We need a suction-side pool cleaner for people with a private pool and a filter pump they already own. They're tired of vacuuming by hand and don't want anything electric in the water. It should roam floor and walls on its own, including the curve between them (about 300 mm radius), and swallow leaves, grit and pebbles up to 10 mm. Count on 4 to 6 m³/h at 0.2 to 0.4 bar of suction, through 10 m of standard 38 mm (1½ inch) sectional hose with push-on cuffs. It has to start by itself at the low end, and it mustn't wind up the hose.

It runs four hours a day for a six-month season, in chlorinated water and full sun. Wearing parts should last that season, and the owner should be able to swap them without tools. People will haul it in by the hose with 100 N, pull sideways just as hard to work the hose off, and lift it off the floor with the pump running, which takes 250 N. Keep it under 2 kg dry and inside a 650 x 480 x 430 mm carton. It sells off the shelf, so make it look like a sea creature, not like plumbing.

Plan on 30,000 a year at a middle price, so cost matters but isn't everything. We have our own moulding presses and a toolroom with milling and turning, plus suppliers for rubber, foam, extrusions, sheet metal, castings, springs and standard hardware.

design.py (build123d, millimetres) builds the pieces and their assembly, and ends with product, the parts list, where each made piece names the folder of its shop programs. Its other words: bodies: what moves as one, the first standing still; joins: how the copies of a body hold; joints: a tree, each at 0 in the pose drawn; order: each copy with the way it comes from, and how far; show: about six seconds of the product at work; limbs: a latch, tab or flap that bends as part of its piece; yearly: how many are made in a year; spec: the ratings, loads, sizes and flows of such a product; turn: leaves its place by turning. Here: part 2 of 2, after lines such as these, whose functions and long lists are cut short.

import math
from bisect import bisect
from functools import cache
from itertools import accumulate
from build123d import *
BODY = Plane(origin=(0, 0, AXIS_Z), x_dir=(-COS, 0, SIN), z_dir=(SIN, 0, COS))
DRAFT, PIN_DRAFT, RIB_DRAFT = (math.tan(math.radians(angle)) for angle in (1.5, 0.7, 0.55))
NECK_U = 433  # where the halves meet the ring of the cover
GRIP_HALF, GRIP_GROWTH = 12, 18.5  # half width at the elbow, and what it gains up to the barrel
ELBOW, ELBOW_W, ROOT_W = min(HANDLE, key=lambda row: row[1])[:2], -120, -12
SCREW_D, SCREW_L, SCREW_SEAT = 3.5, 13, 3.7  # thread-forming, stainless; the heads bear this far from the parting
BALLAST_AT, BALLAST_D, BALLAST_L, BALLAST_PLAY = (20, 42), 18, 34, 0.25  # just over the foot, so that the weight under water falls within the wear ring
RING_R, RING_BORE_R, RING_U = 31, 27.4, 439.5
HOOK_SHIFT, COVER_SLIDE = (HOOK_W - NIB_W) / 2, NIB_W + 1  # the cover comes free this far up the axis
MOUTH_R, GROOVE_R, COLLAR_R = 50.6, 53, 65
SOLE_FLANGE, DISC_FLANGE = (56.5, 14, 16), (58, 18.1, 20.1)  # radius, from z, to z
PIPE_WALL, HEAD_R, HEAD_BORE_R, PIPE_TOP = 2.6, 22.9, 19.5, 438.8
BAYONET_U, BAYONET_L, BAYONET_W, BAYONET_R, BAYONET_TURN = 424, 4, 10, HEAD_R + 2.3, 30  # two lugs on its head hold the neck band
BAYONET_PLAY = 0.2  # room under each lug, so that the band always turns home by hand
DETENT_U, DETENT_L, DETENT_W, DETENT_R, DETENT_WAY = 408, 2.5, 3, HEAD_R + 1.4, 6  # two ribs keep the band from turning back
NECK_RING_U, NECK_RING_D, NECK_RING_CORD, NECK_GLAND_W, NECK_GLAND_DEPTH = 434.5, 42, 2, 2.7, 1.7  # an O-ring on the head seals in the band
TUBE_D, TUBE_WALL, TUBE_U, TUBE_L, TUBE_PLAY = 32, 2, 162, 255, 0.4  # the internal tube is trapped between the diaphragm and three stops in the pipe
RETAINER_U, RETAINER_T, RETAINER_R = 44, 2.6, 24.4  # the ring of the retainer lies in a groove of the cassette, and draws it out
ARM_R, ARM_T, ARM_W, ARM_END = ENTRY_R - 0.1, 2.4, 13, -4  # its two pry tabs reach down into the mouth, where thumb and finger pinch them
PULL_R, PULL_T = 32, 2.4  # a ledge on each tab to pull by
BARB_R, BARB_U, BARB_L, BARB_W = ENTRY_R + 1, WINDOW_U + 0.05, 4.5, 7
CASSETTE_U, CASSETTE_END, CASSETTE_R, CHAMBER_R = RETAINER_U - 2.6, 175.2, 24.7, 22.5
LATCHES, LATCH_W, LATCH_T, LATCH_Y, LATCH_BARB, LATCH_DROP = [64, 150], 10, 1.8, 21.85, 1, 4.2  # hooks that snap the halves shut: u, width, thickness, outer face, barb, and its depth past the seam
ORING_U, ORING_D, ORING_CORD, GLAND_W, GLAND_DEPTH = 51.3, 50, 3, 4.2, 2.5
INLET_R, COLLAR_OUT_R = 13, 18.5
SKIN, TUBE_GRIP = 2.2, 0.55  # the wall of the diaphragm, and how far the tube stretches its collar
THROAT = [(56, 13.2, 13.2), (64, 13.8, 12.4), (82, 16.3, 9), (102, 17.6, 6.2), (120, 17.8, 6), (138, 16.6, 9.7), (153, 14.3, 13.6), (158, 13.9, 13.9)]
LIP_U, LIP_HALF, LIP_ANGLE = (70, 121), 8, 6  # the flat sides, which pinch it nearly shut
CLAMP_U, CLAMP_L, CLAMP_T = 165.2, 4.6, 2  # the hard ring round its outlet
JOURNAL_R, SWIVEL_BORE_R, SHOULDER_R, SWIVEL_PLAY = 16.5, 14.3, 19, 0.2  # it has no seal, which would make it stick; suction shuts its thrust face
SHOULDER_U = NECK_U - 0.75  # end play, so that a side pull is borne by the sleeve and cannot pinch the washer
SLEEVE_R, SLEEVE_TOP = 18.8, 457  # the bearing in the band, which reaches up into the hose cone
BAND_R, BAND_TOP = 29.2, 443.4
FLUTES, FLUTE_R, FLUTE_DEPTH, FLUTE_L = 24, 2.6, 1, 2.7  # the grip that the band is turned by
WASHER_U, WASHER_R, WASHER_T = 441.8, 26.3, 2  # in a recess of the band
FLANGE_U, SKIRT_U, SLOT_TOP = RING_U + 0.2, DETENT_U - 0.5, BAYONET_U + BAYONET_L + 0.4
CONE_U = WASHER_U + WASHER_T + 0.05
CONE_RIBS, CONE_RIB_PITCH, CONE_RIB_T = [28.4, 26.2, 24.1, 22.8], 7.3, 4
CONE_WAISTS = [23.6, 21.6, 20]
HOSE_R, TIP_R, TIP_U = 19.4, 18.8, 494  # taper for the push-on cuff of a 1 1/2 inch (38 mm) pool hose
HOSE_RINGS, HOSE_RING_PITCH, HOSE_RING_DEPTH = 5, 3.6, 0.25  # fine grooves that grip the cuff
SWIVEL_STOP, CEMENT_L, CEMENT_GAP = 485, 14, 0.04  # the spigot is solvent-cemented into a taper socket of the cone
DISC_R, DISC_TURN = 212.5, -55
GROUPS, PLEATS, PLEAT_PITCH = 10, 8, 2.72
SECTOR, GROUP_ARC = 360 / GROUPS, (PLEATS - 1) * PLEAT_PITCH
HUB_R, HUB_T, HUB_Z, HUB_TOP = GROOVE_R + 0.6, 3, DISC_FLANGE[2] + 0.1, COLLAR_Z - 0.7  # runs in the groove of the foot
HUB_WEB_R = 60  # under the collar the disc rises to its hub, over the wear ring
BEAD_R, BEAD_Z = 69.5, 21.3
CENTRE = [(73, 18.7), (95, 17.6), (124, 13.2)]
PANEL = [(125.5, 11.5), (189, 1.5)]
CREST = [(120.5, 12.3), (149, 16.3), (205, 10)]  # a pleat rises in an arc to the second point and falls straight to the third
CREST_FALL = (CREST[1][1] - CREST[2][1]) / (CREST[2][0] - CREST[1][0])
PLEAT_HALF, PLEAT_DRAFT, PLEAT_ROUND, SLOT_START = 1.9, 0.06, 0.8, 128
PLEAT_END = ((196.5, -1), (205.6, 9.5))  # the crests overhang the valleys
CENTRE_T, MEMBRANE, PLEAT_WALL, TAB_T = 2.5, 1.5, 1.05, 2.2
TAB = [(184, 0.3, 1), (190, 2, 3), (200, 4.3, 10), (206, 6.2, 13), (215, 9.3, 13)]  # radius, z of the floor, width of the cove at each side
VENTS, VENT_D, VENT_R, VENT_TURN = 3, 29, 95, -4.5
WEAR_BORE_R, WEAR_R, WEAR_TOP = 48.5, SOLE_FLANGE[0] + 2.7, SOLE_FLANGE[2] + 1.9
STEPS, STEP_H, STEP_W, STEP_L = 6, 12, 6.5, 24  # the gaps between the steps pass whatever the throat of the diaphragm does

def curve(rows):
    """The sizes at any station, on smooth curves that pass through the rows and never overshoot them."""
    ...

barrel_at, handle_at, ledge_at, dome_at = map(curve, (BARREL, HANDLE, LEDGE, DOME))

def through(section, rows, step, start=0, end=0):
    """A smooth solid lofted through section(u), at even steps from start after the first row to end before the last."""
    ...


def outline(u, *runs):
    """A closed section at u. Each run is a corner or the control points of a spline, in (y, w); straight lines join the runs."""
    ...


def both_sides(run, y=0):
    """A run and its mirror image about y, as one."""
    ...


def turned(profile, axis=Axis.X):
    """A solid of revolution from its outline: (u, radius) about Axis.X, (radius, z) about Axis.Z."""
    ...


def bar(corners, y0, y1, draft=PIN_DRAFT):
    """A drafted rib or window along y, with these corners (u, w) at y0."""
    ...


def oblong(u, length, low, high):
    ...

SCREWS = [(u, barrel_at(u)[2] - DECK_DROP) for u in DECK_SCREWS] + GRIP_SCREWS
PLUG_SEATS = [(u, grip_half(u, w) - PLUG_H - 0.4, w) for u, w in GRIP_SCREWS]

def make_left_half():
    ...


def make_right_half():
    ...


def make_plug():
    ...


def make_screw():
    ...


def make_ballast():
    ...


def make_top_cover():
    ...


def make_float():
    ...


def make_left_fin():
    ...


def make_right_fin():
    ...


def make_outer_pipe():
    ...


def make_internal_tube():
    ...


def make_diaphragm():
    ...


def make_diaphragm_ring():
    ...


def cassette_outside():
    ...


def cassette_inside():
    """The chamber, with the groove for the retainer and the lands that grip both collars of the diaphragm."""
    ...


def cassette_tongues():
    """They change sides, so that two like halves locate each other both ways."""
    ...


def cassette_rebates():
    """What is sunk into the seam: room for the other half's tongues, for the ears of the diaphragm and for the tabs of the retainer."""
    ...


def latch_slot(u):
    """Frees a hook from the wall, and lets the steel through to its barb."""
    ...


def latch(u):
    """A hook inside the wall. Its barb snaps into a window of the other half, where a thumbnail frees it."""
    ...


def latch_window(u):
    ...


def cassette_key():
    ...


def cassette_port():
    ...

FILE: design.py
def make_cassette_half():
    with BuildPart() as part:
        with BuildSketch(Plane.XY):
            Polygon(*cassette_outside()[::-1], align=None)
            Polygon(*cassette_inside()[::-1], align=None, mode=Mode.SUBTRACT)
        revolve(axis=Axis.X, revolution_arc=180)
        with BuildSketch(Plane.XZ):  # draft on both ends
            Polygon((CASSETTE_U, 0), (CASSETTE_END, 0), (CASSETTE_END - 30 * PIN_DRAFT, 30), (CASSETTE_U + 30 * PIN_DRAFT, 30), align=None)
        extrude(amount=30, both=True, mode=Mode.INTERSECT)
        add([*cassette_rebates(), cassette_port(), *map(latch_slot, LATCHES), *map(latch_window, LATCHES)], mode=Mode.SUBTRACT)
        add([*cassette_tongues(), cassette_key(), *map(latch, LATCHES)])
    return part.part


def make_o_ring():
    with BuildPart() as part:
        Torus((ORING_D + ORING_CORD) / 2, ORING_CORD / 2)
    return part.part


def make_neck_o_ring():
    with BuildPart() as part:
        Torus((NECK_RING_D + NECK_RING_CORD) / 2, NECK_RING_CORD / 2)
    return part.part


def tab_sides(reach=PULL_R + 1):
    """The slab between the drafted sides of the two pry tabs."""
    top = RETAINER_U + RETAINER_T
    tip = ARM_W / 2 - (top - ARM_END) * RIB_DRAFT
    return bar([(ARM_END, -tip), (top, -ARM_W / 2), (top, ARM_W / 2), (ARM_END, tip)], -reach, reach, 0)


def make_retainer():
    inner, top = ARM_R - ARM_T, RETAINER_U + RETAINER_T
    root = [(RETAINER_U - 1.2, inner), (RETAINER_U, inner - 1.2), (RETAINER_U, RETAINER_R - 1), (top, RETAINER_R - 1), (top, ARM_R - 1), (top - 1.5, ARM_R)]
    ledge = [(ARM_END + PULL_T + 0.6, ARM_R), (ARM_END + PULL_T, ARM_R + 0.6), (ARM_END + PULL_T - 0.2, PULL_R), (ARM_END + 0.8, PULL_R), (ARM_END, PULL_R - 1.5), (ARM_END, inner + 0.5)]
    with BuildPart() as barbs:
        with BuildSketch(Plane.XY):
            Polygon((BARB_U, ARM_R - 1), (BARB_U + BARB_L, ARM_R - 1), (BARB_U + BARB_L, ARM_R), (BARB_U + 0.8, BARB_R), (BARB_U, BARB_R), align=None)
        revolve(axis=Axis.X)
        Box(2 * top, 2 * PULL_R, BARB_W, mode=Mode.INTERSECT)
    with BuildPart() as part:
        with BuildSketch(Plane.XY):
            Polygon(*root, *ledge, align=None)
        revolve(axis=Axis.X)
        add(tab_sides(), mode=Mode.INTERSECT)
        add(barbs.part)
        with BuildSketch(Plane.XY):
            Polygon((RETAINER_U, INLET_R + 3.2), (top - 0.4, INLET_R + 3.25), (top, INLET_R + 3.6), (top, RETAINER_R - 0.4), (top - 0.4, RETAINER_R - 0.03), (RETAINER_U, RETAINER_R), align=None)
        revolve(axis=Axis.X)
    return part.part


# ---------------------------------------------------------------- swivel
def skirt_slot(width, turn):
    """A slot up from the edge of the skirt, so many degrees round from the left."""
    ends = ((SKIRT_U - 1, width / 2 + (SLOT_TOP - SKIRT_U + 1) * PIN_DRAFT), (SLOT_TOP, width / 2))
    return Solid.make_loft([Wire.make_polygon([(u, y, w) for y, w in oblong(HEAD_R, 10, -half, half)]) for u, half in ends], True).rotate(Axis.X, turn)


def bayonet_pocket(reach=BAND_R):
    """Where the left lug ends up. Its ramp draws the band down over the O-ring; suction seats it on the end of the pipe."""
    floor, end, entry = BAYONET_U - BAYONET_PLAY, BAYONET_W / 2 + 0.2, -HEAD_R * math.sin(math.radians(BAYONET_TURN))
    return bar([(floor, end), (SLOT_TOP - 0.2, end), (SLOT_TOP - 0.2, entry), (floor - 1.4, entry), (floor, -end)], HEAD_R - 5, reach)


def journal(u):
    """Radius of the swivel spigot, which is drafted from its shoulder to its tip."""
    return JOURNAL_R - (u - SHOULDER_U) * PIN_DRAFT


def make_neck_band():
    """Twists onto the head of the pipe, locks the ring of the cover and is the bearing of the swivel."""
    seal, flutes = HEAD_R + SWIVEL_PLAY, BAND_R + FLUTE_R - FLUTE_DEPTH
    skirt = [(SKIRT_U, seal + 1.1), (SKIRT_U + 0.6, seal + 0.65), (SLOT_TOP + 1.4, seal + 0.33), (SLOT_TOP + 3, seal + 0.04), (PIPE_TOP, seal - 0.06)]
    sleeve = [(PIPE_TOP, SLEEVE_R + 0.1), (NECK_U, SLEEVE_R), (NECK_U, journal(NECK_U) + SWIVEL_PLAY + 0.3), *((u, journal(u) + SWIVEL_PLAY) for u in (NECK_U + 0.3, SLEEVE_TOP)),
              (SLEEVE_TOP, SLEEVE_R - 0.7), (SLEEVE_TOP - 0.5, SLEEVE_R - 0.2), (WASHER_U, SLEEVE_R)]
    flange = [(WASHER_U, WASHER_R + 0.2), (BAND_TOP, WASHER_R + 0.3), (BAND_TOP, BAND_R - 0.5), (BAND_TOP - 0.5, BAND_R - 0.05), (FLANGE_U, BAND_R), (FLANGE_U, RING_BORE_R - 0.2), (SKIRT_U, RING_BORE_R - 0.7)]
    within = turned([(SKIRT_U - 2, 0), (SKIRT_U - 2, BAYONET_R + 0.52), (SLOT_TOP + 1, BAYONET_R + 0.18), (SLOT_TOP + 1, 0)])
    # A groove leads a lug to its pocket; a slot leads a rib up to a springy finger, behind which it clicks into a second slot.
    ways = [skirt_slot(BAYONET_W + 0.6, -BAYONET_TURN) & within, bayonet_pocket(), skirt_slot(DETENT_WAY, 90 - BAYONET_TURN), skirt_slot(DETENT_W + 0.2, 90)]
    with BuildPart() as part:
        with BuildSketch(Plane.XY):
            Polygon(*skirt, *sleeve, *flange, align=None)
        revolve(axis=Axis.X)
        add([way.rotate(Axis.X, turn) for way in ways for turn in (0, 180)], mode=Mode.SUBTRACT)
        with BuildSketch(Plane.YZ.offset(BAND_TOP)):
            with PolarLocations(flutes, FLUTES, 180 / FLUTES):
                Circle(FLUTE_R)
        extrude(amount=-FLUTE_L, mode=Mode.SUBTRACT)
    return part.part


def make_thrust_washer():
    with BuildPart() as part:
        with BuildSketch(Plane.YZ):
            Circle(WASHER_R)
            Circle(SLEEVE_R + 0.3, mode=Mode.SUBTRACT)
        extrude(amount=WASHER_T)
    return part.part


def make_swivel_spigot():
    low, tip = SHOULDER_U - 2.5, journal(SWIVEL_STOP)
    with BuildPart() as part:
        with BuildSketch(Plane.XY):
            Polygon((low, SWIVEL_BORE_R + 1.5), (low + 1.5, SWIVEL_BORE_R), (SWIVEL_STOP, SWIVEL_BORE_R - 0.6), (SWIVEL_STOP, tip - 0.4), (SWIVEL_STOP - 0.5, journal(SWIVEL_STOP - 0.5)), (SHOULDER_U, JOURNAL_R),
                    (SHOULDER_U, SHOULDER_R), (low, SHOULDER_R), align=None)
        revolve(axis=Axis.X)
    return part.part


def cone_bore():
    """The inside of the hose cone as (u, radius), from the skirt to the tip."""
    socket = SWIVEL_STOP - CEMENT_L
    return [(CONE_U, CONE_RIBS[0] - 4.4), (SLEEVE_TOP + 1, SLEEVE_R + 0.6), (socket - 2, JOURNAL_R + 1), *((u, journal(u) + CEMENT_GAP) for u in (socket, SWIVEL_STOP)), (SWIVEL_STOP, SWIVEL_BORE_R + 0.4),
            (SWIVEL_STOP + 1.5, SWIVEL_BORE_R + 0.5), (SWIVEL_STOP + 4, TIP_R - 2.3), (TIP_U, TIP_R - 2.1)]


def make_hose_cone():
    half = CONE_RIB_T / 2
    with BuildPart() as part:
        with BuildSketch(Plane.XY):
            with BuildLine():
                at = cone_bore()[0]
                for k, (r, waist) in enumerate(zip(CONE_RIBS, [*CONE_WAISTS, HOSE_R])):
                    u = CONE_U + half + 0.3 + k * CONE_RIB_PITCH
                    root = [(u - half - 0.3, CONE_WAISTS[k - 1] - 0.2)] if k else [(CONE_U, r - half - 0.3)]
                    Polyline(at, *root, (u - half, r - half))
                    ThreePointArc((u - half, r - half), (u, r), (u + half, r - half))
                    at = (u + half + 0.3, waist)
                    Line((u + half, r - half), at)
                Polyline(at, (TIP_U - 0.7, TIP_R), (TIP_U, TIP_R - 0.6), *cone_bore()[::-1])
            make_face()
            for u in (TIP_U - (k + 1) * HOSE_RING_PITCH for k in range(HOSE_RINGS)):
                with Locations((u, TIP_R + (HOSE_R - TIP_R) * (TIP_U - u) / (TIP_U - at[0]))):
                    Rectangle(*2 * [math.sqrt(2) * HOSE_RING_DEPTH], rotation=45, mode=Mode.SUBTRACT)
        revolve(axis=Axis.X)
    return part.part


# ---------------------------------------------------------------- disc and wear ring
def pleat_form(wall, start, end, flare):
    """A pleat along x, or with its wall taken off, the slot inside it."""
    (r0, z0), (r1, z1), (_, tip) = [(r, z - wall) for r, z in CREST]
    side = [(PLEAT_HALF - wall + (tip - z) * PLEAT_DRAFT + (flare if z < 0 else 0), z) for z in (-3, 5, 20)]
    with BuildPart() as part:
        with BuildSketch(Plane.XZ):
            with BuildLine():
                TangentArc((r1, z1), (r0, z0), tangent=(-1, CREST_FALL))
                Polyline((r0, z0), (r0, -1 - wall), (end, -1 - wall), (end, z1 - (end - r1) * CREST_FALL), (r1, z1))
            make_face()
        extrude(amount=5, both=True)
        with BuildSketch(Plane.YZ.offset(start)):
            Polygon(*both_sides(side), align=None)
        extrude(amount=100, mode=Mode.INTERSECT)
    return part.part


def pleat():
    with BuildPart() as part:
        add(pleat_form(0, CREST[0][0] - 1, CREST[2][0], 2.6))
        crest = part.faces().filter_by(lambda f: f.normal_at().Z > 0.8)
        fillet(crest.edges().filter_by(lambda e: e.length > 10), PLEAT_ROUND)
    return part.part


def at_pleats(solid):
    return [solid.rotate(Axis.Z, g * SECTOR - GROUP_ARC / 2 + k * PLEAT_PITCH) for g in range(GROUPS) for k in range(PLEATS)]


def tab():
    """The scoop at the end of a panel, which rides up steps and walls."""
    spread = math.tan(math.radians((SECTOR - GROUP_ARC) / 2))

    def section(r):
        (floor, cove), half = curve(TAB)(r), r * spread - 0.3
        crest = max(CREST[2][1] + (CREST[2][0] - r) * CREST_FALL - 1.1, floor + 0.8)
        top = [(half, crest), (half - 0.25 * cove - 0.3, (floor + crest) / 2), (half - 0.6 * cove - 0.6, floor + 0.7), (half - cove - 4, floor + 0.3), (0, floor - 0.15)]
        return outline(r, [(half + 0.2, -2)], both_sides(top), [(-half - 0.2, -2)])

    with BuildPart() as part:
        with BuildSketch(Plane.XY.offset(-1)) as plan:
            with BuildLine():
                corner = Vector(DISC_R, 0).rotate(Axis.Z, 7)
                ThreePointArc(corner, (DISC_R, 0), (corner.X, -corner.Y))
                Polyline(corner, (198, 33), (180, 33), (180, -33), (198, -33), (corner.X, -corner.Y))
            make_face()
            fillet(plan.vertices().group_by(Axis.X)[-1], 9)
        extrude(amount=15)
        add(through(section, TAB, 5), mode=Mode.INTERSECT)
    return part.part


@cache
def disc_top():
    """The upper side of the disc, filled down to the floor."""
    with BuildPart() as part:
        with BuildSketch(Plane.XZ):
            with BuildLine():
                trough, rim = (BEAD_R - 3, CENTRE[0][1]), PLEAT_END[1][0] - 3
                Polyline(trough, (HUB_WEB_R + 0.7, HUB_Z + CENTRE_T), (HUB_R + HUB_T + 0.1, HUB_Z + CENTRE_T), (HUB_R + HUB_T, HUB_TOP), (HUB_R + 0.6, HUB_TOP), (HUB_R, HUB_TOP - 0.6), (HUB_R + 0.3, -1.5), (rim, -1.5), (rim, 3.7), *PANEL[::-1], CENTRE[-1])
                ThreePointArc(*CENTRE[::-1])
                ThreePointArc(CENTRE[0], (BEAD_R, BEAD_Z), trough)
            make_face()
        revolve(axis=Axis.Z)
        add(at_pleats(pleat()))
        with PolarLocations(0, GROUPS, SECTOR / 2):
            add(tab())
        with PolarLocations(VENT_R, VENTS, VENT_TURN):
            Cylinder(VENT_D / 2, 60, mode=Mode.SUBTRACT)
    return part.part


@cache
def disc_underside():
    """All that lies under the disc: its hollow, the slots of the pleats and the undercut at their ends."""
    centre = [(r, z - CENTRE_T) for r, z in CENTRE[:2]] + [(CENTRE[2][0] - 3, CENTRE[2][1] - CENTRE_T + 0.3)]
    rim = [(PANEL[-1][0] + 2, 0), *((r, curve(TAB)(min(r, DISC_R))[0] - TAB_T) for r in (TAB[2][0], TAB[3][0], DISC_R + 0.1, DISC_R + 35))]
    arc = GROUP_ARC + 0.7
    with BuildPart() as part:
        with BuildSketch(Plane.XZ):
            with BuildLine():
                Polyline(centre[-1], *[(r, z - MEMBRANE) for r, z in PANEL], *rim, (rim[-1][0], -30), (0, -30), (0, HUB_Z), (HUB_WEB_R, HUB_Z), (BEAD_R - 3.7, centre[0][1]), centre[0])
                ThreePointArc(*centre)
            make_face()
        revolve(axis=Axis.Z)
        with BuildPart(mode=Mode.PRIVATE) as undercut:
            with BuildSketch(Plane.XZ):
                Polygon(PLEAT_END[0], *((PLEAT_END[1][0] + 2, z) for _, z in PLEAT_END), PLEAT_END[1], align=None)
            revolve(axis=Axis.Z, revolution_arc=arc)
        with PolarLocations(0, GROUPS, -arc / 2):
            add(undercut.part)
        add(at_pleats(pleat_form(PLEAT_WALL, SLOT_START, CREST[2][0] + 2, 0)))
    return part.part


def make_disc():
    with BuildPart() as part:
        add(disc_top())
        add(disc_underside(), mode=Mode.SUBTRACT)
    return part.part


def wear_ring_inside():
    """The groove that takes the flange of the foot, as (radius, z)."""
    r, low, high = SOLE_FLANGE
    return [(WEAR_BORE_R, low - 0.1), (r + 0.4, low - 0.05), (r + 0.4, high + 0.15), (GROOVE_R + 1.6, high + 0.3), (GROOVE_R + 1.6, high + 0.9), (GROOVE_R + 2.6, WEAR_TOP)]


def make_wear_ring():
    with BuildPart() as part:
        with BuildSketch(Plane.XZ):
            Polygon((WEAR_BORE_R + 0.1, STEP_H), (WEAR_R - 0.2, STEP_H), (WEAR_R, WEAR_TOP), *wear_ring_inside()[::-1], align=None)
        revolve(axis=Axis.Z)
        with PolarLocations((WEAR_BORE_R + WEAR_R) / 2 - 0.6, STEPS):  # water comes in between the steps
            with BuildSketch(Plane.XY.offset(STEP_H), mode=Mode.PRIVATE) as step:
                RectangleRounded(STEP_W, STEP_L, 2.5)
            add(extrude(step.sketch, -STEP_H, taper=3, mode=Mode.PRIVATE))
    return part.part


def along(u=0, y=0, w=0):
    return BODY.location * Pos(u, y, w)


def point(u=0, y=0, w=0):
    return list(along(u, y, w).position)


if __name__ == "__main__":
    cassette, screw, plug = make_cassette_half(), make_screw(), make_plug()
    assembly = Compound(children=[
        Location() * make_wear_ring(),  # Wear ring-1
        Rot(0, 0, DISC_TURN) * make_disc(),  # Disc-1
        along() * make_outer_pipe(),  # Outer pipe-1
        along() * make_left_half(),  # Left half-1
        along() * make_right_half(),  # Right half-1
        along(BALLAST_AT[0], 0, BALLAST_AT[1]) * Rot(90, 0, 0) * make_ballast(),  # Ballast-1
        *[along(u, -SCREW_SEAT, w) * Rot(90, 0, 0) * screw for u, w in SCREWS],  # Screw
        *[along(u, -y, w) * Rot(90, 0, 0) * plug for u, y, w in PLUG_SEATS],  # Plug
        along() * make_left_fin(),  # Left fin-1
        along() * make_right_fin(),  # Right fin-1
        along() * make_float(),  # Float-1
        along() * make_top_cover(),  # Top cover-1
        along() * make_neck_band(),  # Neck band-1
        along(NECK_RING_U) * Rot(0, 90, 0) * make_neck_o_ring(),  # Neck O-ring-1
        along(WASHER_U) * make_thrust_washer(),  # Thrust washer-1
        along() * make_swivel_spigot(),  # Swivel spigot-1
        along() * make_hose_cone(),  # Hose cone-1
        along(TUBE_U) * make_internal_tube(),  # Internal tube-1
        along() * make_diaphragm(),  # Diaphragm-1
        along(CLAMP_U) * make_diaphragm_ring(),  # Diaphragm ring-1
        *[along() * Rot(turn, 0, 0) * cassette for turn in (0, 180)],  # Cassette half
        along(ORING_U) * Rot(0, 90, 0) * make_o_ring(),  # O-ring-1
        along() * make_retainer(),  # Retainer-1
    ])

NAVY, BLUE, GREY, PALE, WHITE = "#2d3673 plastic", "#24479a plastic", "#7f7e86 plastic", "#c4c4c8 plastic", "#e8e8e4 plastic"
# All of it lives in chlorinated water and sunlight: the plastics are UV-stabilised grades.
MADE = {"Wear ring": ("TPU", GREY), "Disc": ("TPU", "#909095 plastic"), "Outer pipe": ("ASA", NAVY), "Left half": ("ASA", GREY), "Right half": ("ASA", GREY),
        "Ballast": ("stainless steel 316", "stainless steel"), "Plug": ("TPU", GREY), "Left fin": ("TPU", BLUE), "Right fin": ("TPU", BLUE), "Float": ("foam", WHITE), "Top cover": ("ASA", NAVY),
        "Neck band": ("PP", PALE), "Thrust washer": ("HDPE", PALE), "Swivel spigot": ("ASA", NAVY), "Hose cone": ("ASA", NAVY), "Internal tube": ("PVC", WHITE),
        "Diaphragm": ("silicone", "#d6dc6a plastic"), "Diaphragm ring": ("PP", WHITE), "Cassette half": ("ASA", WHITE), "Retainer": ("PP", WHITE)}
UP, BACK, LEFT = list(BODY.x_dir), list(BODY.z_dir), list(BODY.y_dir)
DOWN, FRONT, RIGHT = ([-v for v in way] for way in (UP, BACK, LEFT))
SCREW_NAMES, PLUG_NAMES = ([f"{name}-{k + 1}" for k in range(len(places))] for name, places in (("Screw", SCREWS), ("Plug", PLUG_SEATS)))

product = {
    "name": "Suction-side disc pool cleaner",
    "yearly": 30000,
    "pieces": {**{name: {"folder": name.lower().replace(" ", "_"), "material": material, "finish": finish} for name, (material, finish) in MADE.items()},
               "Screw": {"bought": f"TAPPING {SCREW_D}x{SCREW_L}", "material": "stainless steel 316", "finish": "stainless steel"},
               "O-ring": {"bought": f"ORING {ORING_D}x{ORING_CORD}", "material": "rubber EPDM"},
               "Neck O-ring": {"bought": f"ORING {NECK_RING_D}x{NECK_RING_CORD}", "material": "rubber EPDM"}},
    "bodies": {"wear ring": ["Wear ring-1"],
               "body": ["Outer pipe-1", "Left half-1", "Right half-1", "Ballast-1", *SCREW_NAMES, *PLUG_NAMES, "Left fin-1", "Right fin-1", "Float-1", "Top cover-1", "Neck band-1", "Neck O-ring-1", "Thrust washer-1",
                        "Internal tube-1", "Diaphragm-1", "Diaphragm ring-1", "Cassette half-1", "Cassette half-2", "O-ring-1", "Retainer-1"],
               "disc": ["Disc-1"],
               "swivel": ["Swivel spigot-1", "Hose cone-1"]},
    "joins": [["Hose cone-1", "Swivel spigot-1", "glue"],  # solvent cement
              *[[plug, "Right half-1", "press"] for plug in PLUG_NAMES], ["Left fin-1", "Left half-1", "snap"], ["Right fin-1", "Right half-1", "snap"],
              ["Retainer-1", "Outer pipe-1", "snap"], ["Cassette half-1", "Cassette half-2", "snap"],
              ["Neck band-1", "Outer pipe-1", "snap"],  # a bayonet, of which only the detent snaps
              ["Internal tube-1", "Diaphragm-1", "press"], ["Diaphragm ring-1", "Diaphragm-1", "press"]],
    "joints": [{"name": "heading", "type": "hinge", "on": "wear ring", "moves": "body", "at": [0, 0, SOLE_FLANGE[1]], "axis": [0, 0, 1]},
               {"name": "disc", "type": "hinge", "on": "body", "moves": "disc", "at": [0, 0, HUB_Z], "axis": [0, 0, 1]},
               {"name": "swivel", "type": "hinge", "on": "body", "moves": "swivel", "at": point(NECK_U), "axis": UP}],
    "order": [{"put": ["Outer pipe-1"]},
              {"put": ["Neck O-ring-1"], "from": UP, "travel": 15},
              {"put": ["Left half-1"], "from": LEFT, "travel": 80},
              {"put": ["Ballast-1"], "from": RIGHT, "travel": 50},
              {"put": ["Right half-1"], "from": RIGHT, "travel": 80},
              {"put": SCREW_NAMES, "from": RIGHT, "travel": 50},
              {"put": PLUG_NAMES, "from": RIGHT, "travel": 15},
              {"put": ["Left fin-1"], "from": LEFT, "travel": 30},
              {"put": ["Right fin-1"], "from": RIGHT, "travel": 30},
              {"group": "cover", "steps": [{"put": ["Top cover-1"]}, {"put": ["Float-1"], "from": FRONT, "travel": 70}]},
              {"put": ["@cover"], "path": [[COVER_SLIDE * v for v in UP], [100 * v for v in BACK]]},
              {"group": "swivel assembly", "steps": [{"put": ["Swivel spigot-1"]}, {"put": ["Neck band-1"], "from": UP, "travel": 85}, {"put": ["Thrust washer-1"], "from": UP, "travel": 55},
                                                     {"put": ["Hose cone-1"], "from": UP, "travel": 55}]},
              {"put": ["@swivel assembly"], "turn": {"at": point(NECK_U), "axis": UP, "angle": BAYONET_TURN}, "from": UP, "travel": 40},
              {"group": "valve", "steps": [{"put": ["Diaphragm-1"]}, {"put": ["Diaphragm ring-1"], "from": UP, "travel": 15}, {"put": ["Internal tube-1"], "from": UP, "travel": 20},
                                           {"put": ["Retainer-1"], "from": DOWN, "travel": 15}, {"put": ["Cassette half-1"], "from": BACK, "travel": 40}, {"put": ["Cassette half-2"], "from": FRONT, "travel": 40},
                                           {"put": ["O-ring-1"], "from": UP, "travel": 380}]},
              {"put": ["@valve"], "from": DOWN, "travel": 480},
              {"put": ["Disc-1"], "from": [0, 0, -1], "travel": 30},  # disc and wear ring are worked over their flanges by hand, one side first
              {"put": ["Wear ring-1"], "from": [0, 0, -1], "travel": 15}],
    "limbs": [{"name": name, "of": "Diaphragm-1", "box": [[LIP_U[0], -LIP_HALF, min(way, 18 * way)], [LIP_U[1], LIP_HALF, max(way, 18 * way)]],
               "at": point(LIP_U[0], 0, way * (curve(THROAT)(LIP_U[0])[1] + SKIN / 2)), "axis": axis, "range": [0, LIP_ANGLE]}
              for name, way, axis in (("back lip", 1, LEFT), ("front lip", -1, RIGHT))],
    # There is no motor, board or cable: the filter pump of the pool drives it through the hose.
    "spec": {"size": [575, 2 * DISC_R, 380],
             "grams": 1600,
             # 4 to 6 cubic metres an hour. The bore is that of the throat at rest; suction in the chamber opens it to about 25
             "flows": [{"of": "water", "bar": 0.3, "in": [0, WEAR_BORE_R, STEP_H / 2], "out": point(TIP_U - 3), "bore": 2 * min(row[2] for row in THROAT)}],
             # It is hauled in by the hose, and the handle pulls it off the floor against the suction.
             # The side load is that of working the hose off: it lasts a moment, and the other hand on the handle takes it, not the floor
             "loads": [{"on": "Hose cone-1", "newtons": 100, "way": way, "at": point(TIP_U)} for way in (UP, LEFT)]
                      + [{"on": half, "newtons": 125, "way": [0, 0, 1], "at": point(ELBOW[0], way * GRIP_HALF / 2, handle_at(ELBOW[0])[2])} for half, way in (("Left half-1", 1), ("Right half-1", -1))]},
    "show": [{"move": {"back lip": LIP_ANGLE * (k % 2), "front lip": LIP_ANGLE * (k % 2), "heading": 15 * k, "disc": -10 * k, "swivel": -15 * k}, "seconds": 0.25, "steady": True}
             for k in range(1, 25)],
}
